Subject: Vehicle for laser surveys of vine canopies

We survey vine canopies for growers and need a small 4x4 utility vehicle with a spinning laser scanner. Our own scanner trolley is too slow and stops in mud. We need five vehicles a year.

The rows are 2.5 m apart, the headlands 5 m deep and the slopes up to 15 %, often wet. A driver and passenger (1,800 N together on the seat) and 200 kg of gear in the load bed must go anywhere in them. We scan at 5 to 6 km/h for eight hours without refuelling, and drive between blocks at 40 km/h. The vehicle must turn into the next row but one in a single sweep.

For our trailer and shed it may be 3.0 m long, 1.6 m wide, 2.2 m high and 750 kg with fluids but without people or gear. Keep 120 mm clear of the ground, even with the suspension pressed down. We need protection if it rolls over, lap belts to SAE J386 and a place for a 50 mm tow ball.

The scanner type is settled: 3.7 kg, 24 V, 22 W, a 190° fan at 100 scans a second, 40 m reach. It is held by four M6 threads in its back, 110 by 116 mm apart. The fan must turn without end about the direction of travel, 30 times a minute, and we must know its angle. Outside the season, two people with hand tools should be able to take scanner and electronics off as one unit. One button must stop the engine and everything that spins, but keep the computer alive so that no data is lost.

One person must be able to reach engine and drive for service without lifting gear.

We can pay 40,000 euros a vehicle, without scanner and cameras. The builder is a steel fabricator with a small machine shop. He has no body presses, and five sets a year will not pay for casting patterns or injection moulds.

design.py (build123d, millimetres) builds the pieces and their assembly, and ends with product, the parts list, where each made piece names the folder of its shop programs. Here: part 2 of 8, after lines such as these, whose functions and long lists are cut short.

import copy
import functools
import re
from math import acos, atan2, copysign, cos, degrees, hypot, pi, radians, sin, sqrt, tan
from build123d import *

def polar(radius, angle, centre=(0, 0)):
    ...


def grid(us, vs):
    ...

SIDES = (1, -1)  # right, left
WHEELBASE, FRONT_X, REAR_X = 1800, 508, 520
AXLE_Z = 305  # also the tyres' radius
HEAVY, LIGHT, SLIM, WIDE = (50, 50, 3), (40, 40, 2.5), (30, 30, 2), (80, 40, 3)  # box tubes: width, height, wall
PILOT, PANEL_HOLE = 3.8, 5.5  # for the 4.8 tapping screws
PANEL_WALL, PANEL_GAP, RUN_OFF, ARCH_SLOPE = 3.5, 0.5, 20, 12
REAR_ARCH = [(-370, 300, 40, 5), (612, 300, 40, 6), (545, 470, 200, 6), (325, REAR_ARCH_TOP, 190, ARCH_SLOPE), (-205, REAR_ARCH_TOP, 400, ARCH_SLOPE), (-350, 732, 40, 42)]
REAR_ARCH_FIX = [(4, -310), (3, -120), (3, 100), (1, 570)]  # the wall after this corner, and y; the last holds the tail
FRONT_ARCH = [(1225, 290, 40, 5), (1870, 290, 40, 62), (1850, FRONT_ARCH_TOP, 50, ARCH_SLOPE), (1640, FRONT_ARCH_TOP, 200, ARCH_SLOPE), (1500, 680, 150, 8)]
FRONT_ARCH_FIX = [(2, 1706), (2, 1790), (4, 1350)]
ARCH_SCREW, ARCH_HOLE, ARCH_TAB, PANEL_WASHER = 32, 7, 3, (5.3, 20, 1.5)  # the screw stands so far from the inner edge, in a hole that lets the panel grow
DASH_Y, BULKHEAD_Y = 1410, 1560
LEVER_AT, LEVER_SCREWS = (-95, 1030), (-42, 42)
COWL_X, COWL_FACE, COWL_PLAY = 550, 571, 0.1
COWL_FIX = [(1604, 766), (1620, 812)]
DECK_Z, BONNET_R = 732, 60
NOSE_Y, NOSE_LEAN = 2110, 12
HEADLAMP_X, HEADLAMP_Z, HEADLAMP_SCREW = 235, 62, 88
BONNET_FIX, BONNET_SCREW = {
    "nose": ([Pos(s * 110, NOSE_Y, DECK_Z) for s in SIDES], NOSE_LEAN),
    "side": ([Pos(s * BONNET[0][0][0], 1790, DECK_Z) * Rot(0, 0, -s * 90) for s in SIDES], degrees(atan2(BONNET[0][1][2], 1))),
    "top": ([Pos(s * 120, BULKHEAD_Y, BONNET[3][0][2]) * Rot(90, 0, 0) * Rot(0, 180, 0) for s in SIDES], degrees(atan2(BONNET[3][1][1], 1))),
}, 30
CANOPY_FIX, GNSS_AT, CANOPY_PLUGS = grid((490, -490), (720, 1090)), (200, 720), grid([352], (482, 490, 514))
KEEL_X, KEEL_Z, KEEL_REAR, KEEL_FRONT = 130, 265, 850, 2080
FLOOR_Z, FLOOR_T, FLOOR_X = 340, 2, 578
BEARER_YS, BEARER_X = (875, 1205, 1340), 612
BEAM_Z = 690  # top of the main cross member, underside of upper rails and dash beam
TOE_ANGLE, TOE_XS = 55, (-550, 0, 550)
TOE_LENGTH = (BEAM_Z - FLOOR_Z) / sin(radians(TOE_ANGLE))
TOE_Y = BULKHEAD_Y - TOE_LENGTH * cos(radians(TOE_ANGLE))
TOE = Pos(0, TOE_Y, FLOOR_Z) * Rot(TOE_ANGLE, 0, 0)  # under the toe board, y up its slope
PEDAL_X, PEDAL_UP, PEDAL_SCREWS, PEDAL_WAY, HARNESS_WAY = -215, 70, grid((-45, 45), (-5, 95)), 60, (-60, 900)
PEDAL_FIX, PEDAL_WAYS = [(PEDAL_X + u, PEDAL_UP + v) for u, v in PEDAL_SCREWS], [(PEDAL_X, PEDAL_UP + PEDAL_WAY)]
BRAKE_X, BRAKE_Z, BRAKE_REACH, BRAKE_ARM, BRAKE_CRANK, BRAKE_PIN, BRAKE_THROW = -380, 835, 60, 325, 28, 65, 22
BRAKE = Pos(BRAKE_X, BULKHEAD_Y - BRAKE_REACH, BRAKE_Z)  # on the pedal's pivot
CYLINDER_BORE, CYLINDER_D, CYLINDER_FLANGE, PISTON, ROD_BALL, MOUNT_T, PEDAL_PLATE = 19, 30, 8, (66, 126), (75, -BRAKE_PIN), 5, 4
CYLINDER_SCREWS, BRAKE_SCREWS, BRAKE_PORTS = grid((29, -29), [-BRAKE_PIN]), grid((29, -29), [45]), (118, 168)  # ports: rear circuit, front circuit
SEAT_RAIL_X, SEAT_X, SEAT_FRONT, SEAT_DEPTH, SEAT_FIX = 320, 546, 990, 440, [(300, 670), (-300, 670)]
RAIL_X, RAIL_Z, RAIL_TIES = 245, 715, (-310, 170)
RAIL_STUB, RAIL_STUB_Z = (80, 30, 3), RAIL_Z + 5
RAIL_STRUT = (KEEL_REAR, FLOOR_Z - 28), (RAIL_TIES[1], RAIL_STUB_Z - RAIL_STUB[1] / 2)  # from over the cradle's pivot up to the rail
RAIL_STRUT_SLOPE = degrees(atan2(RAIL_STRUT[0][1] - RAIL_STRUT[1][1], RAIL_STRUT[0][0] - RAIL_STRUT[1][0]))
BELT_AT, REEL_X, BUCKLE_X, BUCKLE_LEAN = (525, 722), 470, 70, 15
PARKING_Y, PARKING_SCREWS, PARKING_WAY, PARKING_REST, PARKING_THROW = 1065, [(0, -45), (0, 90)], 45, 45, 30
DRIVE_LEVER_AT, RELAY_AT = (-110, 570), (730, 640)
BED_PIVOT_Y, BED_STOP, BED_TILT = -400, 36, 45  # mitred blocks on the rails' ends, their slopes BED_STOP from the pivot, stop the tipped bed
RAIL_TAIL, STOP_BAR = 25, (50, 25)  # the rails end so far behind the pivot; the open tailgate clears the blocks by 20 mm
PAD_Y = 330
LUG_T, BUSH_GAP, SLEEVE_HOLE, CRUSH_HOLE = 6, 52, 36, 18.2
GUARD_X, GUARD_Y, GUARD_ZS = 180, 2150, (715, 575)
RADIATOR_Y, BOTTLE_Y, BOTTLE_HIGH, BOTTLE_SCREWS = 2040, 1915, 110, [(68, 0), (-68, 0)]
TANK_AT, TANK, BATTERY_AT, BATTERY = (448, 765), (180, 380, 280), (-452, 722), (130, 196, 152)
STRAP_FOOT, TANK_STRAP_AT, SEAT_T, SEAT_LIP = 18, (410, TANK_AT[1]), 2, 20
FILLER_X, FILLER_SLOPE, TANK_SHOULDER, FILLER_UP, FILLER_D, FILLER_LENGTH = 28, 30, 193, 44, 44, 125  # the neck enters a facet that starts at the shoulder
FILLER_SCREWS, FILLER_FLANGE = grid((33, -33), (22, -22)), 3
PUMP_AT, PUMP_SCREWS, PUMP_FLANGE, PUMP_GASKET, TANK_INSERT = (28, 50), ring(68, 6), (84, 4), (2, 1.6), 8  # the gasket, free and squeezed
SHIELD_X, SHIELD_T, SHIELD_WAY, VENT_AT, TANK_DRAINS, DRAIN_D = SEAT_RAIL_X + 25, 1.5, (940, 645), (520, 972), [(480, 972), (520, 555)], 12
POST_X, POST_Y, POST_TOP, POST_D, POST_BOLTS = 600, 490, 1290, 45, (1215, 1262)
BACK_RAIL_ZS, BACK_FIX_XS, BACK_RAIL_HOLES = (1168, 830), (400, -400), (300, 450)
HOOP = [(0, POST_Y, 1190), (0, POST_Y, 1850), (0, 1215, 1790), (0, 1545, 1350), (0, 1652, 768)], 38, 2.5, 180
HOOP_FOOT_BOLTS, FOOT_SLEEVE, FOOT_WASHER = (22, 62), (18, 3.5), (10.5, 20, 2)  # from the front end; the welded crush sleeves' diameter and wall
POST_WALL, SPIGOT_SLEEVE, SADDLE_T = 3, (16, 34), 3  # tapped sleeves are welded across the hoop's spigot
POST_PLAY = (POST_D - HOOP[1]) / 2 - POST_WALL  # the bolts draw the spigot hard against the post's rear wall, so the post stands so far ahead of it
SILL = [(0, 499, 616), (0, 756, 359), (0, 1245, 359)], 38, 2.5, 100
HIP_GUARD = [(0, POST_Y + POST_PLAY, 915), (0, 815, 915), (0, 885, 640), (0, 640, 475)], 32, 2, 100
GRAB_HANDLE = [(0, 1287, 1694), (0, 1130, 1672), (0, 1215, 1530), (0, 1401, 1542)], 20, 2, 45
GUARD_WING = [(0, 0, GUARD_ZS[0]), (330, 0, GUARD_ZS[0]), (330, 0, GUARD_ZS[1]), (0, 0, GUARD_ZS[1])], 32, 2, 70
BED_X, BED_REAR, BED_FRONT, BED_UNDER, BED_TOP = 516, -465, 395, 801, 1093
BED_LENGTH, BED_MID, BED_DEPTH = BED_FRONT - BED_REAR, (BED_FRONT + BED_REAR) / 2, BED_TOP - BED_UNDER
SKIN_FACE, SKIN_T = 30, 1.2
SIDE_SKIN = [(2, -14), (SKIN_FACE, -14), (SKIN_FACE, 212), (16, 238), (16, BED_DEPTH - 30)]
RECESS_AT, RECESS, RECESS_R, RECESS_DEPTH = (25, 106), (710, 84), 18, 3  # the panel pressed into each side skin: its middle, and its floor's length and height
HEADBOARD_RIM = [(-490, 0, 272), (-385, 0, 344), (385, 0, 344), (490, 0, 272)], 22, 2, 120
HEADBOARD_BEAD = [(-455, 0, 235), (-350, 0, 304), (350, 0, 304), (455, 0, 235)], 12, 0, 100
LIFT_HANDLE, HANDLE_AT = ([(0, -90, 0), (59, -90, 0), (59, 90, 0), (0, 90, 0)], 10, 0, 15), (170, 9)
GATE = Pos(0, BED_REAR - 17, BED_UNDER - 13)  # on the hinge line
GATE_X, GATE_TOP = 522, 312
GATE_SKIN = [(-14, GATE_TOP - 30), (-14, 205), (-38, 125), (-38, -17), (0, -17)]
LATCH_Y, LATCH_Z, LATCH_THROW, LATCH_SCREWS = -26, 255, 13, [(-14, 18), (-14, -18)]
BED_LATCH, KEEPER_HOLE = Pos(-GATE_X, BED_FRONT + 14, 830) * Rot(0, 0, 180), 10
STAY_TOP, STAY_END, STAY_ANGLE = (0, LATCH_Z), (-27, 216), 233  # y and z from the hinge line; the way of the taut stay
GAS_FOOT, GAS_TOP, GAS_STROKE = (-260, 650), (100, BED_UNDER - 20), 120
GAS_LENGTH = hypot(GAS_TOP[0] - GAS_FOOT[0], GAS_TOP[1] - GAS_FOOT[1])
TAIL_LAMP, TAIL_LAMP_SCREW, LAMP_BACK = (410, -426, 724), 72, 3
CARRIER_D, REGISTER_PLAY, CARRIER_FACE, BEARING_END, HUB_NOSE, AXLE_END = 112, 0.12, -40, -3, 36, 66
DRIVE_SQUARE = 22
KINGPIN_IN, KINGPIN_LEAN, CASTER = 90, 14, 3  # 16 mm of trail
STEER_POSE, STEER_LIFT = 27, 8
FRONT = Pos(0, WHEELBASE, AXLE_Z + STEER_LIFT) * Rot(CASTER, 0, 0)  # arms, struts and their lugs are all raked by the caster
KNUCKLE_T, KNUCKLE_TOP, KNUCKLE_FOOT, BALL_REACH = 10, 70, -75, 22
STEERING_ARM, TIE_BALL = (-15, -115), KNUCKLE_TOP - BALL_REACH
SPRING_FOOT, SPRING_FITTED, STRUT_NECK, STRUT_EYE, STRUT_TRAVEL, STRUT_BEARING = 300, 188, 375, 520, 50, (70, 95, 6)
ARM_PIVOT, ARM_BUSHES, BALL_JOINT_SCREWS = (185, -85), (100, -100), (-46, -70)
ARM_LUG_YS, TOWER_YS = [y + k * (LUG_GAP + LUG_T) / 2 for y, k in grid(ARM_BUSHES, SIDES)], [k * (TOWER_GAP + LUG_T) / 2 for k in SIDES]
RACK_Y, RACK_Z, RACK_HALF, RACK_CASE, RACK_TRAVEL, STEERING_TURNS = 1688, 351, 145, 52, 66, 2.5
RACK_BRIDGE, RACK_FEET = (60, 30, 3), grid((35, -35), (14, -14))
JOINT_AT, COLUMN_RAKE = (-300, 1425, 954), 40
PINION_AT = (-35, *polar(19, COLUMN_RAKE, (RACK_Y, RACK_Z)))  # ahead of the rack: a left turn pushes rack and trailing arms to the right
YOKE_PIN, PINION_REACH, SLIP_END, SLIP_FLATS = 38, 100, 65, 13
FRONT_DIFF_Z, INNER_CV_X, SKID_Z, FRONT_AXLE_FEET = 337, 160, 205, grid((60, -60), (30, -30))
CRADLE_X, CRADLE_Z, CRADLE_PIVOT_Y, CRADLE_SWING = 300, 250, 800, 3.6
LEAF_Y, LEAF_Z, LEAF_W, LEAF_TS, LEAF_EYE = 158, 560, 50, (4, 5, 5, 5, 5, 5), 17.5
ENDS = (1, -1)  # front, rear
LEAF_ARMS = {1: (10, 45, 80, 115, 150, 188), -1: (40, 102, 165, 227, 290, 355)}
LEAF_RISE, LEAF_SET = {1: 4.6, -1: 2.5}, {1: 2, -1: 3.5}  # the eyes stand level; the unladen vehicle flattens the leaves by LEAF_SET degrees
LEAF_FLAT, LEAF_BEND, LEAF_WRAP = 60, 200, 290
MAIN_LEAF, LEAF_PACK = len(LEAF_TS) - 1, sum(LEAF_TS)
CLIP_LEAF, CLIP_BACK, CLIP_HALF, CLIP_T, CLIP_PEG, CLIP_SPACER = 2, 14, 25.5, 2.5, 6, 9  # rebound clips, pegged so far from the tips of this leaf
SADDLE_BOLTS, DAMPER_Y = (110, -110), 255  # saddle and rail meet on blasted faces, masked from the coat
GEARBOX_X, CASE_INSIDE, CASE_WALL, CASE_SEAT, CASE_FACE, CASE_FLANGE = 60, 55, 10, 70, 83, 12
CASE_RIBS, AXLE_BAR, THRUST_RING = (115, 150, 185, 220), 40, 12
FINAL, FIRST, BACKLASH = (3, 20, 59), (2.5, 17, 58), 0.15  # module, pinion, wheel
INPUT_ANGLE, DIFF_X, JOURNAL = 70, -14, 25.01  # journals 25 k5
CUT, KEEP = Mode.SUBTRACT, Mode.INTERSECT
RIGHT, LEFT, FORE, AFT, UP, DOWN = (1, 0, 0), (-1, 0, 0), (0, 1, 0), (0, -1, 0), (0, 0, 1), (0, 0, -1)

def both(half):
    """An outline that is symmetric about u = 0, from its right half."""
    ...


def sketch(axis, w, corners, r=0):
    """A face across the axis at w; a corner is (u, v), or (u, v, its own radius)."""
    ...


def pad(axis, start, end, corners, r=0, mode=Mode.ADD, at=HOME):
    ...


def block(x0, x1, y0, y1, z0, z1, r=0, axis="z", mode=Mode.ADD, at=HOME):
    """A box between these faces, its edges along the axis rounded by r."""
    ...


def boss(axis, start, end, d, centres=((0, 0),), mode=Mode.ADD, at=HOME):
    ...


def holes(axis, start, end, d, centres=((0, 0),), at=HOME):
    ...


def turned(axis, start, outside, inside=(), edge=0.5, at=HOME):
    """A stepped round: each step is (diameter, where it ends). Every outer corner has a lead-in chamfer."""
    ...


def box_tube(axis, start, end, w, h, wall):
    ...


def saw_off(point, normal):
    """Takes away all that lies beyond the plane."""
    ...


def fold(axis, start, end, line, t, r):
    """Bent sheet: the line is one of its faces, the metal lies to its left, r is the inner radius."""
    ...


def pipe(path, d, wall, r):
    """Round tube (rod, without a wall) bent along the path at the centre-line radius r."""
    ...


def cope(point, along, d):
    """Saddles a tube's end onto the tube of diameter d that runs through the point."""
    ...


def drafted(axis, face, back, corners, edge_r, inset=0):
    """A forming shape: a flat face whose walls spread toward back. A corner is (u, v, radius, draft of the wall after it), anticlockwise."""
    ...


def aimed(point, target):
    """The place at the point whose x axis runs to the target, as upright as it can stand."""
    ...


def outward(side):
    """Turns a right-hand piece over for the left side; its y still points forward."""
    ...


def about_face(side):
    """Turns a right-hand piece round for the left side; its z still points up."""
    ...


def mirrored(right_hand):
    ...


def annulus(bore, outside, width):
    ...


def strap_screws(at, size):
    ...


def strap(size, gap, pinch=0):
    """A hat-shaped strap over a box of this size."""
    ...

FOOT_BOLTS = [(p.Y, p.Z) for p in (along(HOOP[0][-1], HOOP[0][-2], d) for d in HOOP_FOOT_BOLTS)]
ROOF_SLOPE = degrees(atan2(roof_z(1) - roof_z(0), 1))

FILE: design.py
def make_seat_tie():
    with BuildPart() as part:
        box_tube("x", 25 - SEAT_RAIL_X, SEAT_RAIL_X - 25, *SLIM)
    return part.part


def make_seat_brace():
    with BuildPart() as part:
        box_tube("y", -220, 220, *LIGHT)
        for end in SIDES:
            saw_off((0, end * 180, 0), (0, end, 1))
    return part.part


def make_main_cross_member():
    with BuildPart() as part:
        box_tube("x", -POST_X - 25, POST_X + 25, *HEAVY)
        holes("z", 20, 25, DRAIN_D, [(s * POST_X, 0) for s in SIDES])  # drain the roll posts
    return part.part


def make_upper_rail():
    with BuildPart() as part:
        box_tube("y", BED_PIVOT_Y - RAIL_TAIL, POST_Y + 25, *HEAVY)
        holes("x", -25, 25, 20, [(BED_PIVOT_Y, 0)])
        holes("x", -25, 25, SLEEVE_HOLE, [(y, 0) for y in SHACKLE_YS])
        holes("z", 20, 25, 5, [(0, PAD_Y)])
    return part.part


def make_bed_stop():
    with BuildPart() as part:
        w, l = STOP_BAR
        block(-w / 2, w / 2, -l / 2, l / 2, -HEAVY[1] / 2, HEAVY[1])
        saw_off((0, *polar(BED_STOP, 90 + BED_TILT, (RAIL_TAIL + l / 2, 0))), (0, *polar(1, 90 + BED_TILT)))
    return part.part


def make_rail_tie():
    with BuildPart() as part:
        box_tube("x", 25 - RAIL_X, RAIL_X - 25, *LIGHT)
    return part.part


def make_rail_stub():
    with BuildPart() as part:
        box_tube("x", RAIL_X + 25, CRADLE_X + 20, *RAIL_STUB)
    return part.part


def make_rail_strut():
    """Props the upper rail against the floor bearer, so that the springs' load does not hang on the rail's front weld."""
    length = (Vector(RAIL_STRUT[0]) - Vector(RAIL_STRUT[1])).length
    with BuildPart() as part:
        box_tube("y", -50, length + 50, *LIGHT)
        saw_off((0, 0, 0), (0, *polar(1, 90 - RAIL_STRUT_SLOPE)))
        saw_off((0, length, 0), (0, *polar(1, -RAIL_STRUT_SLOPE)))
    return part.part


def make_belt_lug():
    with BuildPart() as part:
        y, z = POST_Y + 25 - BELT_AT[0], BEAM_Z - BELT_AT[1]
        pad("x", -LUG_T / 2, LUG_T / 2, [(y - 44, z), (y, z), (y, z - 44), (y + 12, z - 44), (20, z, 20), (20, 20, 19), (-18, 20, 19), (y - 44, z + 10)])
        holes("x", -LUG_T, LUG_T, 12.5)
    return part.part


def make_pedal_rail():
    """A channel under the toe board, from toe rail to toe rail; the speed pedal is screwed to it."""
    with BuildPart() as part:
        low, high = PEDAL_UP - 38, PEDAL_UP + 128
        fold("x", TOE_XS[0] + 20, TOE_XS[1] - 20, [(high, -38), (high, 0), (low, 0), (low, -38)], LUG_T, 8)
        holes("z", -LUG_T, 0, 8, PEDAL_FIX)
        holes("z", -LUG_T, 0, 20, PEDAL_WAYS)
    return part.part


def brake_holes():
    for d, centres in ((CYLINDER_D + 0.5, [(0, -BRAKE_PIN)]), (9, CYLINDER_SCREWS + BRAKE_SCREWS)):
        holes("y", BRAKE_REACH - FLOOR_T, BRAKE_REACH + MOUNT_T, d, centres, BRAKE)


def make_brake_mount():
    """Backs the bulkhead between pedal and master cylinder, and leads the foot's push into column post and dash beam."""
    with BuildPart() as part:
        fold("z", DECK_Z, BRAKE_Z + 70, [(BRAKE_X - 56, BULKHEAD_Y + 60), (BRAKE_X - 56, BULKHEAD_Y), (JOINT_AT[0] - LIGHT[0] / 2, BULKHEAD_Y)], MOUNT_T, MOUNT_T)
        brake_holes()
    return part.part


def make_lever_plate():
    with BuildPart() as part:
        block(-35, 35, BEARER_YS[0] + 25 - PARKING_Y, BEARER_YS[1] - 25 - PARKING_Y, -8, 0)
        holes("z", -8, 0, 8, PARKING_SCREWS)
        holes("z", -8, 0, 30, [(0, PARKING_WAY)])
    return part.part


def make_heat_shield():
    """Walls the tank off from engine, silencer and battery, from floor to seat pan; its foot is seam-welded."""
    with BuildPart() as part:
        front, rear, top = SEAT_FRONT - 1.5, POST_Y + 43, BEAM_Z - 50
        fold("z", FLOOR_Z + FLOOR_T, top, [(SHIELD_X, front), (SHIELD_X, rear), (SEAT_X - 1.5, rear)], SHIELD_T, 2)
        block(SHIELD_X, SHIELD_X + SHIELD_T, rear + 20, front, top, BEAM_Z - 1)
        holes("x", SHIELD_X, SHIELD_X + SHIELD_T, 24, [SHIELD_WAY])
    return part.part


def make_bed_pivot_sleeve():
    with BuildPart() as part:
        turned("x", -26.5, [(19.9, 26.5)], [(12.3, 26.5)])
    return part.part


def make_long_crush_tube():
    with BuildPart() as part:
        turned("z", -25, [(18, 25)], [(13, 25)], edge=0)
    return part.part


def make_short_crush_tube():
    with BuildPart() as part:
        turned("z", -20, [(18, 20)], [(13, 20)], edge=0)
    return part.part


def make_outrigger():
    with BuildPart() as part:
        box_tube("x", 0, SEAT_X - RAIL_X - 25, *SLIM)
    return part.part


def make_toe_rail():
    with BuildPart() as part:
        box_tube("y", -40, TOE_LENGTH + 40, *LIGHT)
        saw_off((0, 0, 20), (0, *polar(-1, 90 - TOE_ANGLE)))
        saw_off((0, TOE_LENGTH, 20), (0, *polar(1, 90 - TOE_ANGLE)))
    return part.part


def make_dash_beam():
    with BuildPart() as part:
        box_tube("x", -COWL_FACE, COWL_FACE, *WIDE)
    return part.part


def make_tower_post():
    with BuildPart() as part:
        box_tube("z", 0, BEAM_Z - KEEL_Z - 25, *LIGHT)
    return part.part


def make_tower_rail():
    with BuildPart() as part:
        box_tube("y", 0, KEEL_FRONT - BULKHEAD_Y - 80, *LIGHT)
    return part.part


def raked_height(y, z):
    """In the front suspension's frame, where a plate at y meets the vehicle's level z."""
    return (z - FRONT.position.Z) / cos(radians(CASTER)) - y * tan(radians(CASTER))


def strut_tower(y):
    (x, _, z), foot = (FRONT.inverse() * Pos(STRUT_TOP)).position, raked_height(y - LUG_T / 2, BEAM_Z + 40)
    with BuildPart() as part:
        tongue = [(KEEL_X - 20, foot - 25, 3), (KEEL_X - 20, foot)]
        pad("y", -LUG_T / 2, LUG_T / 2, both([*tongue, (165, foot), (225, z - 17, 20), (x + 19, z - 17, 16), (x + 19, z + 22, 16), (150, z + 40, 100)]))
        holes("y", -LUG_T, LUG_T, 12.5, [(s * x, z) for s in SIDES])
        holes("y", -LUG_T, LUG_T, 50, grid((-80, 0, 80), [foot + 58]))
    return part.part


def make_strut_tower():
    return strut_tower(TOWER_YS[0])


def make_rear_strut_tower():
    return strut_tower(TOWER_YS[1])


def make_hoop_foot_plate():
    with BuildPart() as part:
        pad("x", -5, 5, [(0, 0), (105, 0), (105, 165), (55, 165), (0, 50)], 8)
        holes("x", -5, 5, 10, [(y - BULKHEAD_Y - 5, z - BEAM_Z) for y, z in FOOT_BOLTS])
        holes("x", -5, 5, 6, [(y - BULKHEAD_Y - 5, z - BEAM_Z) for y, z in COWL_FIX])
    return part.part


def arm_lug(y):
    x, z = KEEL_X + 25 - ARM_PIVOT[0], raked_height(y + LUG_T / 2, KEEL_Z - 25) - ARM_PIVOT[1]
    with BuildPart() as part:
        pad("y", -LUG_T / 2, LUG_T / 2, [(x - 35, z), (-12, -19, 15), (19, -19, 17), (19, 14, 15), (x + 8, z + 44), (x, z + 44), (x, z)])
        holes("y", -LUG_T, LUG_T, 12.5)
    return part.part


def arm_lugs(k):
    return [FRONT * Pos(s * ARM_PIVOT[0], ARM_LUG_YS[k], ARM_PIVOT[1]) * about_face(s) for s in SIDES]


def make_arm_lug():
    return arm_lug(ARM_LUG_YS[0])


def make_second_arm_lug():
    return arm_lug(ARM_LUG_YS[1])


def make_third_arm_lug():
    return arm_lug(ARM_LUG_YS[2])


def make_fourth_arm_lug():
    return arm_lug(ARM_LUG_YS[3])


def make_cradle_lug():
    with BuildPart() as part:
        y, z = KEEL_REAR - CRADLE_PIVOT_Y, FLOOR_Z - 50 - CRADLE_Z
        pad("x", -LUG_T / 2, LUG_T / 2, [(-22, -22, 20), (20, -22, 20), (y + 45, z - 10), (y + 45, z), (y, z), (y, z + 44), (y - 12, z + 44), (-22, 16, 20)])
        holes("x", -LUG_T, LUG_T, 12.5)
    return part.part


def make_skid_plate():
    with BuildPart() as part:
        fold("y", -90, 70, both([(25 - KEEL_X, 70), (25 - KEEL_X, 0)]), 4, 4)
        holes("z", 0, 4, 9, FRONT_AXLE_FEET)
    return part.part


def make_rack_bridge():
    with BuildPart() as part:
        box_tube("x", -KEEL_X - 20, KEEL_X + 20, *RACK_BRIDGE)
        for s in SIDES:  # mitred, to clear the tie rods at full droop
            saw_off((s * KEEL_X, 0, 0), (s, 0, 1))
        holes("z", 0, 15, 8.5, RACK_FEET)
        holes("z", -15, 0, 16, RACK_FEET)  # way for the screws and their key
    return part.part


def make_damper_boss():
    with BuildPart() as part:
        turned("x", 0, [(32, CRADLE_X - RAIL_X - 5)], [(13, 20), (12, CRADLE_X - RAIL_X - 5)])
    return part.part


def make_roll_post():
    with BuildPart() as part:
        turned("z", 0, [(POST_D, POST_TOP - BEAM_Z)], [(POST_D - 2 * POST_WALL, POST_TOP - BEAM_Z)], edge=0)
        holes("y", -25, 0, 10.5, [(0, z - BEAM_Z) for z in POST_BOLTS])
    return part.part


def make_back_rail():
    with BuildPart() as part:
        box_tube("x", 10 - POST_X, POST_X - 10, *SLIM)
        holes("z", -15, 15, POST_D, [(s * POST_X, POST_PLAY) for s in SIDES])
        holes("y", 10, 15, PILOT, [(x, 0) for x in BACK_FIX_XS])
        holes("y", -15, -10, 7, [(s * x, 0) for s, x in grid(SIDES, BACK_RAIL_HOLES)])
    return part.part


def make_sill_cleat():
    with BuildPart() as part:
        fold("x", -24, 24, [(-18, -18), (20, 20), (20, 66)], 4, 4)
    return part.part


def make_sill():
    with BuildPart() as part:
        pipe(*SILL)
    return part.part


def make_hip_guard():
    with BuildPart() as part:
        pipe(*HIP_GUARD)
        cope(HIP_GUARD[0][0], UP, POST_D)
        cope(HIP_GUARD[0][-1], Vector(SILL[0][0]) - Vector(SILL[0][1]), SILL[1])
    return part.part


def make_floor():
    with BuildPart() as part:
        fold("x", -FLOOR_X, FLOOR_X, [(POST_Y + 40, FLOOR_Z), (TOE_Y, FLOOR_Z), (BULKHEAD_Y, BEAM_Z), (BULKHEAD_Y, 1160)], FLOOR_T, 3)
        block(-SEAT_RAIL_X - 32, SHIELD_X + 0.5, POST_Y, BEARER_YS[0] + 32, FLOOR_Z, FLOOR_Z + FLOOR_T, 5, mode=CUT)
        for s in SIDES:
            pad("y", BULKHEAD_Y - FLOOR_T, BULKHEAD_Y, [(s * 600, 725), (s * 543, 725, 5), (s * 543, 1098, 135), (s * 230, 1160), (s * 600, 1170)], mode=CUT)
        holes("z", 0, FLOOR_T, 32, [SHAFT_HOLE], TOE)
        holes("z", 0, FLOOR_T, 9, PEDAL_FIX, TOE)
        for d, centres in ((9, PARKING_SCREWS), (30, [(0, PARKING_WAY)])):
            holes("z", 0, FLOOR_T, d, centres, Pos(0, PARKING_Y, FLOOR_Z))
        holes("z", FLOOR_Z, FLOOR_Z + FLOOR_T, PILOT, strap_screws(TANK_STRAP_AT, TANK) + strap_screws(BATTERY_AT, BATTERY))
        holes("y", BULKHEAD_Y - FLOOR_T, BULKHEAD_Y, 50, [HARNESS_WAY])
        holes("z", 0, FLOOR_T, 20, PEDAL_WAYS, TOE)
        holes("z", FLOOR_Z, FLOOR_Z + FLOOR_T, DRAIN_D, [VENT_AT, *TANK_DRAINS])
        brake_holes()
    return part.part


def make_seat_base():
    with BuildPart() as part:
        fold("z", 0, BEAM_Z - FLOOR_Z - FLOOR_T - 2, both([(SEAT_X, POST_Y + 25 - SEAT_FRONT), (SEAT_X, 0)]), 1.5, 20)
        for s in SIDES:  # the side walls carry the ends of the seat pan
            block(s * SEAT_X, s * (SEAT_X - 1.5), POST_Y + 25 - SEAT_FRONT, -26, 0, BEAM_Z - FLOOR_Z - FLOOR_T)
        for d, centres in ((56, [(0, 0)]), (6.4, FILLER_SCREWS)):
            holes("y", -2, 0, d, centres, Pos(0, -SEAT_FRONT, -FLOOR_Z - FLOOR_T) * FILLER_SEAT)
        holes("y", -2, 0, 6.4, [(x, z - FLOOR_Z - FLOOR_T) for x, z in SEAT_FIX])
        for d, centres in ((20.5, [(0, 0)]), (PANEL_HOLE, grid([0], LEVER_SCREWS))):
            holes("y", -2, 0, d, centres, Pos(DRIVE_LEVER_AT[0], 0, DRIVE_LEVER_AT[1] - FLOOR_Z - FLOOR_T))
        holes("x", -SEAT_X, 2 - SEAT_X, PANEL_HOLE, [(RELAY_AT[0] - SEAT_FRONT, RELAY_AT[1] - FLOOR_Z - FLOOR_T)])
    return part.part


def make_front_deck():
    with BuildPart() as part:
        front, rear, drop = NOSE_Y + 4 - WHEELBASE, BULKHEAD_Y + 10 - WHEELBASE, KEEL_Z + 25 - DECK_Z
        fold("x", -195, 195, [(front, drop), (front, 0), (front - 40, 0)], 2, 2)
        pad("z", -2, 0, both([(548, rear), (548, -120), (FLOOR_X, -120), (FLOOR_X, 110, 40), (460, front - 10, 40)]))
        block(-375, 375, -100, 50, -2, 0, 30, mode=CUT)
        holes("z", -2, 0, 100, [(0, RADIATOR_Y - 5 - WHEELBASE)])  # over the radiator's cap
        holes("z", -2, 0, PANEL_HOLE, [(x, BOTTLE_Y - WHEELBASE) for x, _ in BOTTLE_SCREWS])
        for row in range(9):
            block(-160, 160, front - 2, front, -85 - 38 * row, -63 - 38 * row, 10, "y", CUT)
    return part.part


def arch_bracket(slope):
    with BuildPart() as part:
        fold("y", -25, 25, [polar(50, -slope), (-4, 4 * tan(radians(slope))), (-4, -68)], ARCH_TAB, ARCH_TAB)
        holes("z", -ARCH_TAB, 0, PANEL_HOLE, [(ARCH_SCREW, 0)], Rot(0, slope, 0))
    return part.part


def make_arch_bracket():
    return arch_bracket(ARCH_SLOPE)


def make_rear_tail_bracket():
    return arch_bracket(REAR_ARCH[REAR_ARCH_FIX[-1][0]][3])


def make_front_tail_bracket():
    return arch_bracket(FRONT_ARCH[FRONT_ARCH_FIX[-1][0]][3])


def bonnet_bracket(where):
    lean = BONNET_FIX[where][1]
    with BuildPart() as part:
        heel = (-PANEL_WALL / cos(radians(lean)), 0)
        fold("x", -12, 12, [(-45, 0), heel, polar(45, 90 + lean, heel)], 2, 2)
        holes("y", -10, 0, PILOT, [(0, BONNET_SCREW)], Rot(lean, 0, 0))
    return part.part


def make_bonnet_bracket():
    return bonnet_bracket("nose")


def make_bonnet_side_bracket():
    return bonnet_bracket("side")


def make_bonnet_top_bracket():
    return bonnet_bracket("top")


def make_right_lamp_carrier():
    with BuildPart() as part:
        fold("x", -112, 132, [(0, 56), (0, -2), (50, -2)], 2, 2)
        block(RAIL_X - 25 - TAIL_LAMP[0], -112, 8, 50, -2, 0)
        holes("y", 0, 2, PILOT, [(k * TAIL_LAMP_SCREW, TAIL_LAMP[2] - BEAM_Z) for k in SIDES])
        holes("y", 0, 2, 12, [(0, TAIL_LAMP[2] - BEAM_Z)])
    return part.part


def make_left_lamp_carrier():
    return mirrored(make_right_lamp_carrier())


# ---- Roll frame and front guard ----
def make_roll_hoop():
    with BuildPart() as part:
        pipe(*HOOP)
        holes("y", POST_Y - 25, POST_Y + 25, SPIGOT_SLEEVE[0] + 0.2, [(0, z) for z in POST_BOLTS])
        holes("x", -25, 25, FOOT_SLEEVE[0] + 0.2, FOOT_BOLTS)
    return part.part


def make_foot_sleeve():
    """Takes the bolt's squeeze from its washer to the foot plate."""
    with BuildPart() as part:
        d, wall = FOOT_SLEEVE
        turned("x", -HOOP[1] / 2, [(d, HOOP[1] / 2)], [(d - 2 * wall, HOOP[1] / 2)], edge=0)
    return part.part


def make_spigot_sleeve():
    """Its ends lie under the hoop's skin; the welds are dressed flush."""
    with BuildPart() as part:
        d, length = SPIGOT_SLEEVE
        turned("y", -length / 2, [(d, length / 2)], [(10, length / 2)], edge=0)
    return part.part


def make_saddle_washer():
    with BuildPart() as part:
        turned("y", -POST_D / 2 - SADDLE_T, [(22, 0)], [(10.5, 0)], edge=0)
        holes("z", -12, 12, POST_D)
    return part.part


def make_roof_tube():
    with BuildPart() as part:
        turned("x", 6 - POST_X, [(32, POST_X - 6)], [(28, POST_X - 6)], edge=0)
        for side in SIDES:
            cope((side * POST_X, 0, 0), (0, *polar(1, ROOF_SLOPE)), HOOP[1])
        holes("z", 0, 16, PILOT, [(x, 0) for x, _ in CANOPY_FIX[::2]])
    return part.part


def make_grab_handle():
    with BuildPart() as part:
        pipe(*GRAB_HANDLE)
        for end in (0, -1):
            cope(GRAB_HANDLE[0][end], Vector(HOOP[0][2]) - Vector(HOOP[0][3]), HOOP[1])
    return part.part


def make_guard_upright():
    with BuildPart() as part:
        box_tube("z", -25, GUARD_ZS[0] + 25 - KEEL_Z, *LIGHT)
        holes("y", -20, 20, CRUSH_HOLE)
    return part.part


def make_guard_bar():
    with BuildPart() as part:
        turned("x", 20 - GUARD_X, [(32, GUARD_X - 20)], [(28, GUARD_X - 20)], edge=0)
    return part.part


def make_guard_wing():
    with BuildPart() as part:
        pipe(*GUARD_WING)
    return part.part


# ---- Bed and tailgate ----
def gate_ear(reach, hole):
    with BuildPart() as part:
        pad("x", -3, 3, [(reach, -16), (reach, 16), (-14, 16, 13), (-14, -16, 13)])
        holes("x", -3, 3, hole)
    return part.part


def make_bed_pan():
    with BuildPart() as part:
        fold("y", -BED_LENGTH / 2, BED_LENGTH / 2, both([(-BED_X, BED_DEPTH), (-BED_X, 0)]), 2, 2)
    return part.part


def make_bed_sill():
    with BuildPart() as part:
        box_tube("x", -BED_X, BED_X, *SLIM)
    return part.part


def make_bed_runner():
    with BuildPart() as part:
        box_tube("y", 30 - BED_LENGTH / 2, BED_LENGTH / 2 - 30, *HEAVY)
    return part.part


def make_bed_post():
    with BuildPart() as part:
        box_tube("z", -30, BED_DEPTH - 2, *SLIM)
    return part.part


def make_post_cap():
    with BuildPart() as part:
        block(-15, 15, -15, 15, -2, 0, 3)
    return part.part


def make_bed_rail():
    with BuildPart() as part:
        box_tube("y", 30 - BED_LENGTH / 2, BED_LENGTH / 2 - 30, *SLIM)
    return part.part


def plain_bed_skin():
    with BuildPart() as part:
        fold("y", 30 - BED_LENGTH / 2, BED_LENGTH / 2 - 30, SIDE_SKIN, SKIN_T, 2)
        holes("x", 20, SKIN_FACE, LIFT_HANDLE[1] + 0.3, [(HANDLE_AT[0] - BED_MID + y, HANDLE_AT[1]) for _, y, _ in LIFT_HANDLE[0][1:3]])
        over_handle = Pos(0, HANDLE_AT[0] - BED_MID, HANDLE_AT[1])
        block(20, SKIN_FACE, -114, -105, 0, 26, 4, "x", CUT, over_handle)
        block(20, SKIN_FACE, -36, -4, 24, 38, 2, "x", CUT, over_handle)
        holes("x", 20, SKIN_FACE, 10, [(74, 24)], over_handle)
    return part.part


def make_right_bed_skin():
    def outline(x, spread):
        y, z = (size / 2 + spread for size in RECESS)
        return Pos(0, *RECESS_AT) * sketch("x", x, both([(y, -z), (y, z)]), RECESS_R + spread)
    with BuildPart() as part:
        add(plain_bed_skin())
        for face, mode in ((SKIN_FACE - SKIN_T, Mode.ADD), (SKIN_FACE, CUT)):
            loft([outline(face, RECESS_DEPTH), outline(face - RECESS_DEPTH, 0)], ruled=True, mode=mode)
    return part.part


def make_left_bed_skin():
    return mirrored(make_right_bed_skin())


def make_bed_tie():
    return make_rail_tie()


def make_upper_spring_lug():
    with BuildPart() as part:
        pad("x", -17, -5, [(22, -15), (22, 15), (-14, 15, 13), (-14, -15, 13)])
        holes("x", -17, -5, 8)
    return part.part


def make_lower_spring_lug():
    with BuildPart() as part:
        y, z = RAIL_TIES[0] + 20 - GAS_FOOT[0], RAIL_Z - 20 - GAS_FOOT[1]
        pad("x", -17, -5, [(y - 36, z), (-10, -15, 14), (15, -15, 14), (15, 10, 14), (y + 10, z + 36), (y, z + 36), (y, z)])
        holes("x", -17, -5, 8)
    return part.part


def make_gas_spring():
    with BuildPart() as part:
        turned("z", 140, [(28, GAS_LENGTH - 22), (9, GAS_LENGTH)], edge=1)
        boss("x", -4.6, 4.6, 20, [(0, GAS_LENGTH)])
        holes("x", -5, 5, 10.2, [(0, GAS_LENGTH)])
        holes("z", 140, 300, 14.1)
        holes("z", 295 - GAS_STROKE, 305, 24.1)
    return part.part


def make_gas_spring_rod():
    with BuildPart() as part:
        turned("z", 0, [(9, 42), (14, 290), (24, 300)], edge=0)
        boss("x", -4.6, 4.6, 20)
        holes("x", -5, 5, 10.2)
    return part.part


def make_bed_keeper():
    with BuildPart() as part:
        y, z = POST_Y - BED_LATCH.position.Y, BEAM_Z - BED_LATCH.position.Z
        pad("x", -3, 3, [(y - 20, z), (y + 20, z), (20, 13, 12), (-10.5, 13, 10), (-10.5, -16, 10)])
        holes("x", -3, 3, KEEPER_HOLE)
    return part.part


def make_headboard():
    with BuildPart() as part:
        pad("y", 0, 2, both([(BED_X + 20, -25, 3), (BED_X + 20, 280, 3), (495, 280), (388, 354, 130)]))
        holes("y", 11, 15, PANEL_HOLE, LATCH_SCREWS, Pos(0, -BED_FRONT, -BED_UNDER) * BED_LATCH)
    return part.part

def make_headboard_rim():
    with BuildPart() as part:
        pipe(*HEADBOARD_RIM)
    return part.part


def make_headboard_bead():
    with BuildPart() as part:
        pipe(*HEADBOARD_BEAD)
    return part.part


def make_lift_handle():
    with BuildPart() as part:
        pipe(*LIFT_HANDLE)
    return part.part


def make_handle_plate():
    """The handle's ends are plug-welded into it; it spreads their pull over the bed's thin wall."""
    with BuildPart() as part:
        block(0, 4, -105, 105, -13, 21, 4, "x")
        holes("x", 0, 4, LIFT_HANDLE[1] + 0.1, [(y, 0) for _, y, _ in LIFT_HANDLE[0][1:3]])
    return part.part


def make_bed_lug():
    with BuildPart() as part:
        top = BED_UNDER - RAIL_Z
        pad("x", -LUG_T / 2, LUG_T / 2, [(-18, -20, 16), (18, -20, 16), (55, top), (-35, top), (-35, top - 28)])
        holes("x", -LUG_T, LUG_T, 12.5)
    return part.part


def make_gate_hinge_ear():
    return gate_ear(17, 10.5)


def make_latch_keeper():
    with BuildPart() as part:
        add(gate_ear(17 - LATCH_Y, KEEPER_HOLE))
        holes("x", -3, 3, 5, [(STAY_TOP[0] - LATCH_Y, 0)])
    return part.part


def make_gate_skin():
    with BuildPart() as part:
        fold("x", -GATE_X, GATE_X, GATE_SKIN, 1.2, 2)
        holes("y", -15, -12, PILOT, [(s * (GATE_X + x), LATCH_Z + z) for s, (x, z) in grid(SIDES, LATCH_SCREWS)])
    return part.part


def make_gate_rail():
    with BuildPart() as part:
        box_tube("x", -GATE_X, GATE_X, 50, 30, 2)
        holes("y", -25, -20, 10, [(s * (GATE_X - 18), 0) for s in SIDES])
    return part.part


def make_gate_liner():
    with BuildPart() as part:
        fold("x", -GATE_X, GATE_X, [(-3, -15.8), (11, -2), (11, GATE_TOP - 30)], 1.2, 2)
    return part.part


def make_gate_end():
    with BuildPart() as part:
        pad("x", -1.5, 1.5, [(-38, -17, 3), (14, -17, 16), (14, GATE_TOP, 3), (-38, GATE_TOP, 3)])
        for d, centre in ((16.2, (0, 0)), (KEEPER_HOLE, (LATCH_Y, LATCH_Z)), (PANEL_HOLE, STAY_END)):
            holes("x", -2, 2, d, [centre])
    return part.part


def make_gate_boss():
    with BuildPart() as part:
        turned("x", -13, [(16, 0)], [(8, 0)], edge=0)
    return part.part


def make_latch_case():
    with BuildPart() as part:
        block(-28, 0, -8, 12, -9, 9, 3, "x")
        block(-28, 0, 10, 12, -25, 25, 4, "y")
        holes("x", -28, 0, 8.2)
        holes("x", -8 - LATCH_THROW, -4, 13)
        holes("y", 9, 12, PANEL_HOLE, LATCH_SCREWS)
    return part.part


def make_latch_bolt():
    with BuildPart() as part:
        pipe([(15, 0, 0), (-42, 0, 0), (-42, 0, -40), (-54, 0, -62)], 8, 0, 9)
        boss("x", -8, -4, 12.6)
    return part.part


def make_stay_eye():
    with BuildPart() as part:
        boss("x", -3, 3, 13)
        boss("y", 0, 22, 5.5)
        holes("x", -3, 3, 5.2)
    return part.part


def make_bed_pad():
    with BuildPart() as part:
        turned("z", 0, [(40, BED_STOP - 25)], [(PANEL_HOLE, 4), (12, BED_STOP - 25)])
    return part.part


def make_tail_lamp():
    with BuildPart() as part:
        add(drafted("y", -24, 0, [(-84, -17, 8, 6), (84, -17, 8, 6), (84, 17, 8, 6), (-84, 17, 8, 6)], 4))
        holes("y", -24, 0, PANEL_HOLE, [(k * TAIL_LAMP_SCREW, 0) for k in SIDES])
        holes("y", -24, -4, 11, [(k * TAIL_LAMP_SCREW, 0) for k in SIDES])
    return part.part


def make_lamp_housing():
    with BuildPart() as part:
        outline = [(-122, -38, 12, 8), (122, -38, 12, 8), (116, 27, 12, 8), (-116, 27, 12, 8)]
        add(drafted("y", -18, 0, outline, 5))
        add(drafted("y", -18, 1, outline, 5, LAMP_BACK), mode=CUT)
        block(-91, 91, -16, 0, -24, 24, 13, "y")
        block(-88, 88, -18, -LAMP_BACK, -21, 21, 10, "y", CUT)
        holes("y", -LAMP_BACK, 0, PANEL_HOLE, [(k * TAIL_LAMP_SCREW, 0) for k in SIDES])
        holes("y", -LAMP_BACK, 0, 12)
    return part.part


def make_headlamp():
    with BuildPart() as part:
        add(drafted("y", 16, 4, [(-76, -28, 16, 15), (76, -28, 16, 15), (76, 28, 16, 15), (-76, 28, 16, 15)], 8))
        block(-97, 97, 0, 4, -35, 35, 18, "y")
        block(-75, 75, -50, 0, -27, 27, 12, "y")
        holes("y", 0, 4, PANEL_HOLE, [(k * HEADLAMP_SCREW, 0) for k in SIDES])
    return part.part


# ---- Seat, tank and battery ----
LATCHES = [GATE * Pos(s * GATE_X, LATCH_Y, LATCH_Z) * outward(s) for s in SIDES]
STAY_EYES = [GATE * Pos(s * (GATE_X + x), *at) * Rot(angle, 0, 0) for x, at, angle in ((14, STAY_TOP, STAY_ANGLE), (6, STAY_END, STAY_ANGLE + 90)) for s in SIDES]
BELT_ANCHORS = [Pos(s * x, *BELT_AT) for x, s in grid((REEL_X, BUCKLE_X), SIDES)]
RELAY = Pos(1.5 - SEAT_X, *RELAY_AT)


def make_seat_pan():
    """Its ends lie on the seat base's side walls, and are flanged down over them."""
    with BuildPart() as part:
        fold("y", -SEAT_DEPTH, -26, both([(-SEAT_X - SEAT_T, -SEAT_LIP), (-SEAT_X - SEAT_T, 0)]), SEAT_T, SEAT_T)
        pad("z", 0, SEAT_T, both([(SEAT_X, -30), (SEAT_X, -SEAT_T, 20)]))
        fold("x", 26 - SEAT_X, SEAT_X - 26, [(-30, 0), (0, 0), (0, -38)], SEAT_T, SEAT_T)
        holes("y", 0, SEAT_T, PANEL_HOLE, [(x, z - BEAM_Z) for x, z in SEAT_FIX])
    return part.part


def make_seat_hook():
    with BuildPart() as part:
        pad("x", -3, 3, [(-25, 0), (-1, 0), (-1, 2.5), (5, 2.5), (8, 4), (8, 11, 4), (-25, 11, 4)])  # the pan's rear edge slides under it
    return part.part


def make_seat_cushion():
    with BuildPart() as part:
        add(drafted("z", 108, 0, [(-512, -420, 60, 5), (512, -420, 60, 5), (512, 0, 60, 5), (-512, 0, 60, 5)], 35))
    return part.part


def make_backrest_pan():
    with BuildPart() as part:
        half = (BACK_RAIL_ZS[0] - BACK_RAIL_ZS[1]) / 2
        block(-470, 470, 0, 1.5, -half - 13, half + 13, 20, "y")
        holes("y", 0, 2, PANEL_HOLE, grid(BACK_FIX_XS, (half, -half)))
    return part.part


def make_backrest():
    with BuildPart() as part:
        add(drafted("z", 85, 0, [(-495, -125, 60, 5), (495, -125, 60, 5), (495, 140, 60, 5), (-495, 140, 60, 5)], 35))
    return part.part


def make_belt_reel():
    """A lap belt wound up in its retractor, with the tongue standing out."""
    with BuildPart() as part:
        block(LUG_T / 2, LUG_T / 2 + 3, -16, 16, -16, 40, 12, "x")
        block(-31, 31, -27, 27, 24, 80, 20, "x")
        block(-23, 23, 0, 70, -2, 2, 8, at=Pos(0, 0, 52) * Rot(45, 0, 0))
        holes("x", 0, 10, 12.5)
    return part.part


def make_belt_buckle():
    with BuildPart() as part:
        block(LUG_T / 2, LUG_T / 2 + 3, -14, 14, -16, 90, 12, "x")
        block(-12, 20, -15, 15, 70, 124, 6)
        holes("x", 0, 10, 12.5)
    return part.part


def tank_form(inset):
    w, l, h = TANK
    facet = [(l / 2 - 2, TANK_SHOULDER, 30, 1), (l / 2 - 2 - (h - 2 - TANK_SHOULDER) * tan(radians(FILLER_SLOPE)), h - 2, 30, 1)]
    with BuildPart() as form:
        for side in SIDES:
            add(drafted("x", side * w / 2, 0, [(2 - l / 2, 2, 30, 1), (l / 2 - 2, 2, 30, 1), *facet, (2 - l / 2, h - 2, 30, 1)], 20, inset))
    return form.part


TANK_SEAT = Pos(*TANK_AT, FLOOR_Z + FLOOR_T - 0.25)
FILLER = TANK_SEAT * Pos(FILLER_X, TANK[1] / 2 - 2, TANK_SHOULDER) * Rot(FILLER_SLOPE - 90, 0, 0) * Pos(0, -FILLER_UP, 4.1)  # on the grommet's face
FILLER_SEAT = Pos(Plane((0, SEAT_FRONT, 0), z_dir=FORE).intersect(Axis.Z.located(FILLER)))
PUMP = TANK_SEAT * Pos(TANK[0] / 2, PUMP_AT[1], TANK[2] - 2) * Rot(0, 1, 0) * Pos(PUMP_AT[0] - TANK[0] / 2, 0, 0)  # on the tank's drafted top


def make_fuel_tank():
    with BuildPart() as part:
        add(tank_form(0))
        add(tank_form(4), mode=CUT)
        for place in (FILLER, PUMP):
            holes("z", -12, 1, 50, at=TANK_SEAT.inverse() * place)
        holes("z", -12, 1, TANK_INSERT, PUMP_SCREWS, TANK_SEAT.inverse() * PUMP)
    return part.part


def make_filler():
    """Screwed to the seat base; the grommet only seals it."""
    with BuildPart() as part:
        seat = FILLER.inverse() * FILLER_SEAT
        turned("z", -30, [(FILLER_D, FILLER_LENGTH)], edge=0.8)
        block(-42, 42, 0, FILLER_FLANGE, -36, 36, 10, "y", at=seat)
        holes("y", 0, FILLER_FLANGE, PANEL_HOLE, FILLER_SCREWS, seat)
        holes("z", -30, FILLER_LENGTH, FILLER_D - 6)
    return part.part


def make_fuel_cap():
    with BuildPart() as part:
        turned("z", -14, [(55, 6)], edge=1.5)
        block(-24, 24, -5, 5, 5, 18, 4)
        holes("z", -14, 0, FILLER_D)
    return part.part


def make_fuel_pump():
    with BuildPart() as part:
        turned("z", -270, [(38, -185), (12, -12), (48, 0), PUMP_FLANGE], edge=0.4)
        block(-21, 21, -14, 14, 0, 26, 5)  # outlet, socket and roll-over vent valve
        holes("z", 0, PUMP_FLANGE[1], PANEL_HOLE, PUMP_SCREWS)
    return part.part


def make_pump_gasket():
    with BuildPart() as part:
        add(annulus(50, PUMP_FLANGE[0], PUMP_GASKET[0]))
        holes("z", 0, PUMP_GASKET[0], PANEL_HOLE, PUMP_SCREWS)
    return part.part


def make_tank_insert():
    with BuildPart() as part:
        boss("z", -10, 0, TANK_INSERT)
        holes("z", -8.5, 0, 5)
    return part.part


def make_vent_outlet():
    with BuildPart() as part:
        turned("z", -25, [(DRAIN_D + 0.08, 0), (18, 3), (7, 15)], [(4, 15)])
    return part.part


def make_shield_grommet():
    with BuildPart() as part:
        turned("z", -3, [(25.4, 0), (24, SHIELD_T), (30, SHIELD_T + 3)], [(19, SHIELD_T + 3)])
    return part.part


def make_tank_grommet():
    with BuildPart() as part:
        turned("z", -12, [(52, -8), (50.5, -3), (56, 0)], [(43.4, 0)], edge=0)
    return part.part


def make_tank_strap():
    return strap(TANK, 0.2, 0.6)


def make_battery():
    with BuildPart() as part:
        w, l, h = BATTERY
        block(-w / 2, w / 2, -l / 2, l / 2, 0, h, 6)
        boss("z", h, h + 18, 17, grid([42], (75, -75)))
    return part.part


def make_battery_strap():
    return strap(BATTERY, 2)


def make_sensor_relay():
    with BuildPart() as part:
        block(0, 2, -8, 8, -20, 8, 4, "x")
        block(0, 30, -15, 15, -60, -12, 3)
        holes("x", 0, 2, PANEL_HOLE)
    return part.part


def make_kerb():
    with BuildPart() as part:
        pad("x", -1.5, 1.5, both([(70, 0), (60, 40, 8)]))
    return part.part


# ---- Running gear: layout ----
def kingpin(side):
    return Pos(-side * KINGPIN_IN, 0, 0) * Rot(0, -side * KINGPIN_LEAN, 0)


def upright(side, steer=0):
    return FRONT * Pos(side * FRONT_X, 0, 0) * kingpin(side) * Rot(0, 0, steer)


def tie_ball(side, steer):
    return (upright(side, steer) * Pos(side * STEERING_ARM[0], STEERING_ARM[1], TIE_BALL)).position


def rack_shift(side, steer):
    """How far the rack is off centre when this wheel is steered so."""
    ball = tie_ball(side, steer)
    return ball.X - side * (RACK_HALF + sqrt(TIE_LENGTH**2 - (ball.Y - RACK_Y) ** 2 - (ball.Z - RACK_Z) ** 2))


def steer_angle(side, shift):
    low, high = -50, 50
    while high - low > 1e-6:
        middle = (low + high) / 2
        low, high = (middle, high) if rack_shift(side, middle) < shift else (low, middle)
    return low


def arm_angle(stroke):
    """Between the lower arm and the line from its pivot to the strut's top, with the strut pushed in so far."""
    span, strut = (STRUT_TOP - ARM[1].position).length, (STRUT_TOP - LOWER_BALL[1]).length - stroke
    return degrees(acos((span**2 + ARM_LENGTH**2 - strut**2) / (2 * span * ARM_LENGTH)))


def leaf_level(k):
    """The middle of leaf k, counted from below, over the spring's seat."""
    return sum(LEAF_TS[:k]) + LEAF_TS[k] / 2


def leaf_radius(k):
    return LEAF_BEND + leaf_level(MAIN_LEAF) - leaf_level(k)


def leaf_end(k, end):
    """Where the straight of leaf k ends: y from the centre bolt, z from the seat."""
    centre = (LEAF_FLAT, leaf_level(k) + leaf_radius(k))
    y, z = polar(LEAF_ARMS[end][k], LEAF_RISE[end], polar(leaf_radius(k), LEAF_RISE[end] - 90, centre))
    return end * y, z


def damper_length(swing):
    y, z = polar(DAMPER_Y - CRADLE_PIVOT_Y, swing, (CRADLE_PIVOT_Y, CRADLE_Z))
    return hypot(y - DAMPER_Y, z - RAIL_Z)


def meshed(angle, line, count, other):
    """The turn of a gear with `other` teeth that meshes with one of `count` teeth, turned by angle, along this line."""
    return line + 180 + 180 / other + (line - angle) * count / other


TIE_LENGTH = (tie_ball(1, 0) - Vector(RACK_HALF, RACK_Y, RACK_Z)).length
RACK_POSE = rack_shift(1, STEER_POSE)
STEER = {1: STEER_POSE, -1: steer_angle(-1, RACK_POSE)}
UPRIGHT = {s: upright(s, STEER[s]) for s in SIDES}
KNUCKLE = {s: UPRIGHT[s] * kingpin(s).inverse() for s in SIDES}
SOCKET = {s: UPRIGHT[s] * Pos(0, 0, KNUCKLE_TOP + KNUCKLE_T) * about_face(s) for s in SIDES}
CORNERS = [*(Pos(s * REAR_X, 0, AXLE_Z) * outward(s) for s in SIDES), *(KNUCKLE[s] * outward(s) for s in SIDES)]
STRUT_TOP = (upright(1) * Pos(0, 0, STRUT_EYE)).position
LOWER_BALL = {s: (upright(s) * Pos(0, 0, KNUCKLE_FOOT - KNUCKLE_T - BALL_REACH)).position for s in SIDES}
ARM = {s: FRONT * aimed((s * ARM_PIVOT[0], 0, ARM_PIVOT[1]), (FRONT.inverse() * Pos(LOWER_BALL[s])).position) for s in SIDES}
ARM_LENGTH = (LOWER_BALL[1] - ARM[1].position).length
ARM_SWING = [arm_angle(0) - arm_angle(k * STRUT_TRAVEL) for k in (-1, 1)]
TIE = {s: aimed((s * RACK_HALF + RACK_POSE, RACK_Y, RACK_Z), tie_ball(s, STEER[s])) for s in SIDES}
HALF_SHAFT = {s: aimed(UPRIGHT[s].position, (s * INNER_CV_X, WHEELBASE, FRONT_DIFF_Z)) for s in SIDES}
HALF_SHAFT_LENGTH = (UPRIGHT[1].position - Vector(INNER_CV_X, WHEELBASE, FRONT_DIFF_Z)).length
COLUMN_WAY = Vector(0, *polar(1, 90 + COLUMN_RAKE))
LOWER_JOINT = Vector(PINION_AT) + COLUMN_WAY * PINION_REACH  # pinion and column are parallel, so the two joints cancel each other's ripple
SHAFT_WAY = (LOWER_JOINT - Vector(JOINT_AT)).normalized()
SHAFT_LENGTH = (LOWER_JOINT - Vector(JOINT_AT)).length
CROSS_WAY = COLUMN_WAY.cross(SHAFT_WAY).normalized()
COLUMN = Pos(JOINT_AT) * Rot(COLUMN_RAKE, 0, 0)
UPPER_YOKE = Plane(JOINT_AT, x_dir=CROSS_WAY, z_dir=COLUMN_WAY).location
LOWER_YOKE = Plane(JOINT_AT, x_dir=CROSS_WAY.cross(SHAFT_WAY), z_dir=SHAFT_WAY).location
SLIP_YOKE = LOWER_YOKE * Pos(0, 0, SHAFT_LENGTH) * Rot(180, 0, 0)
PINION = Plane(PINION_AT, x_dir=CROSS_WAY, z_dir=COLUMN_WAY).location
PINION_YOKE = PINION * Pos(0, 0, PINION_REACH) * Rot(180, 0, 0)
YOKES = (UPPER_YOKE, LOWER_YOKE, PINION_YOKE)
SHAFT_HOLE = tuple((TOE.inverse() * Pos(Plane(TOE).intersect(Axis(JOINT_AT, SHAFT_WAY)))).position)[:2]
EYES = {end: polar(LEAF_EYE, 90 + end * LEAF_RISE[end], leaf_end(MAIN_LEAF, end)) for end in ENDS}
SHACKLE_YS, EYE_Z = [LEAF_Y + EYES[end][0] for end in ENDS], EYES[1][1]
CLIP_SEATS = [Pos(0, *leaf_end(CLIP_LEAF, end)) * Rot(end * LEAF_RISE[end], 0, 0) * Pos(0, -end * CLIP_BACK, -LEAF_TS[CLIP_LEAF] / 2) for end in ENDS]
DAMPER_X = CRADLE_X + 32.5
DAMPER_STROKE = [damper_length(k * CRADLE_SWING) - damper_length(0) for k in (-1, 1)]
GEARBOX = Pos(GEARBOX_X, 0, AXLE_Z)
COUNTER = (sqrt((FINAL[0] * sum(FINAL[1:]) / 2) ** 2 - (CRADLE_Z - AXLE_Z) ** 2), CRADLE_Z - AXLE_Z)
INPUT = polar(FIRST[0] * sum(FIRST[1:]) / 2, INPUT_ANGLE, COUNTER)
COUNTER_AT = GEARBOX * Pos(0, *COUNTER)
INPUT_AT = GEARBOX * Pos(0, *INPUT) * Rot(meshed(0, INPUT_ANGLE, FIRST[2], FIRST[1]), 0, 0)
CARRIER_AT = GEARBOX * Rot(meshed(0, 180 + degrees(atan2(COUNTER[1], COUNTER[0])), *FINAL[1:]), 0, 0)
CASE_ROOM = [(0, 0, FINAL[0] * (FINAL[2] + 2) / 2 + 3), (*COUNTER, 79), (*INPUT, 50)]
CASE_SCREWS = [polar(CASE_ROOM[k][2] + 16, a, CASE_ROOM[k]) for k, angles in enumerate([(95, 145, 210, 255), (255, 305, 355), (20, 85)]) for a in angles]
CASE_DOWELS = [polar(CASE_ROOM[k][2] + 7, a, CASE_ROOM[k]) for k, a in ((0, 165), (1, 330))]
DOWEL_LINE = degrees(atan2(CASE_DOWELS[1][1] - CASE_DOWELS[0][1], CASE_DOWELS[1][0] - CASE_DOWELS[0][0]))
OIL_PORTS = [polar(70, 270, COUNTER), polar(68, 0, COUNTER), polar(82, 95)]  # drain, filler at the oil's level, breather
HYDRO_SCREWS, TAKE_OFF_SCREWS = [polar(42, a, INPUT) for a in (-20, 145, 225)], [polar(52, a, COUNTER) for a in (215, 300)]
PROP_X, PROP_REAR, PROP_FRONT, PORT_Y = -60, 170, 1690, 195
CENTRE_BEARING, HANGER_TOP, HANGER_SCREWS = Pos(PROP_X, BEARER_YS[0], CRADLE_Z), 30, [(36, 0), (-36, 0)]
FRONT_AXLE = Pos(0, WHEELBASE, FRONT_DIFF_Z)


# ---- Hubs and brakes ----
def square(start, end, size, mode):
    block(start, end, -size / 2, size / 2, -size / 2, size / 2, axis="x", mode=mode)


def flats(start, end, size):
    """Mills a driving square on a shaft along x; the flats run out in the cutter's radius."""
    for axis, k in grid("yz", SIDES):
        pad(axis, -20, 20, [(start, k * size / 2), (end, k * size / 2), (end, k * 40), (start, k * 40)], 8, CUT)


def axle_shaft(side):
    inner, shoulder = side * (GEARBOX_X + DIFF_X) + 4 - REAR_X, side * GEARBOX_X + CASE_FACE + 20 - REAR_X
    with BuildPart() as part:
        turned("x", inner, [(28, inner + 38), (32, shoulder), (AXLE_BAR, CARRIER_FACE - THRUST_RING), (28, HUB_NOSE - 3), (17.5, HUB_NOSE + 1), (20, AXLE_END)])
        flats(inner - 20, inner + 36, DRIVE_SQUARE)
        flats(-20, AXLE_END + 20, DRIVE_SQUARE)
    return part.part
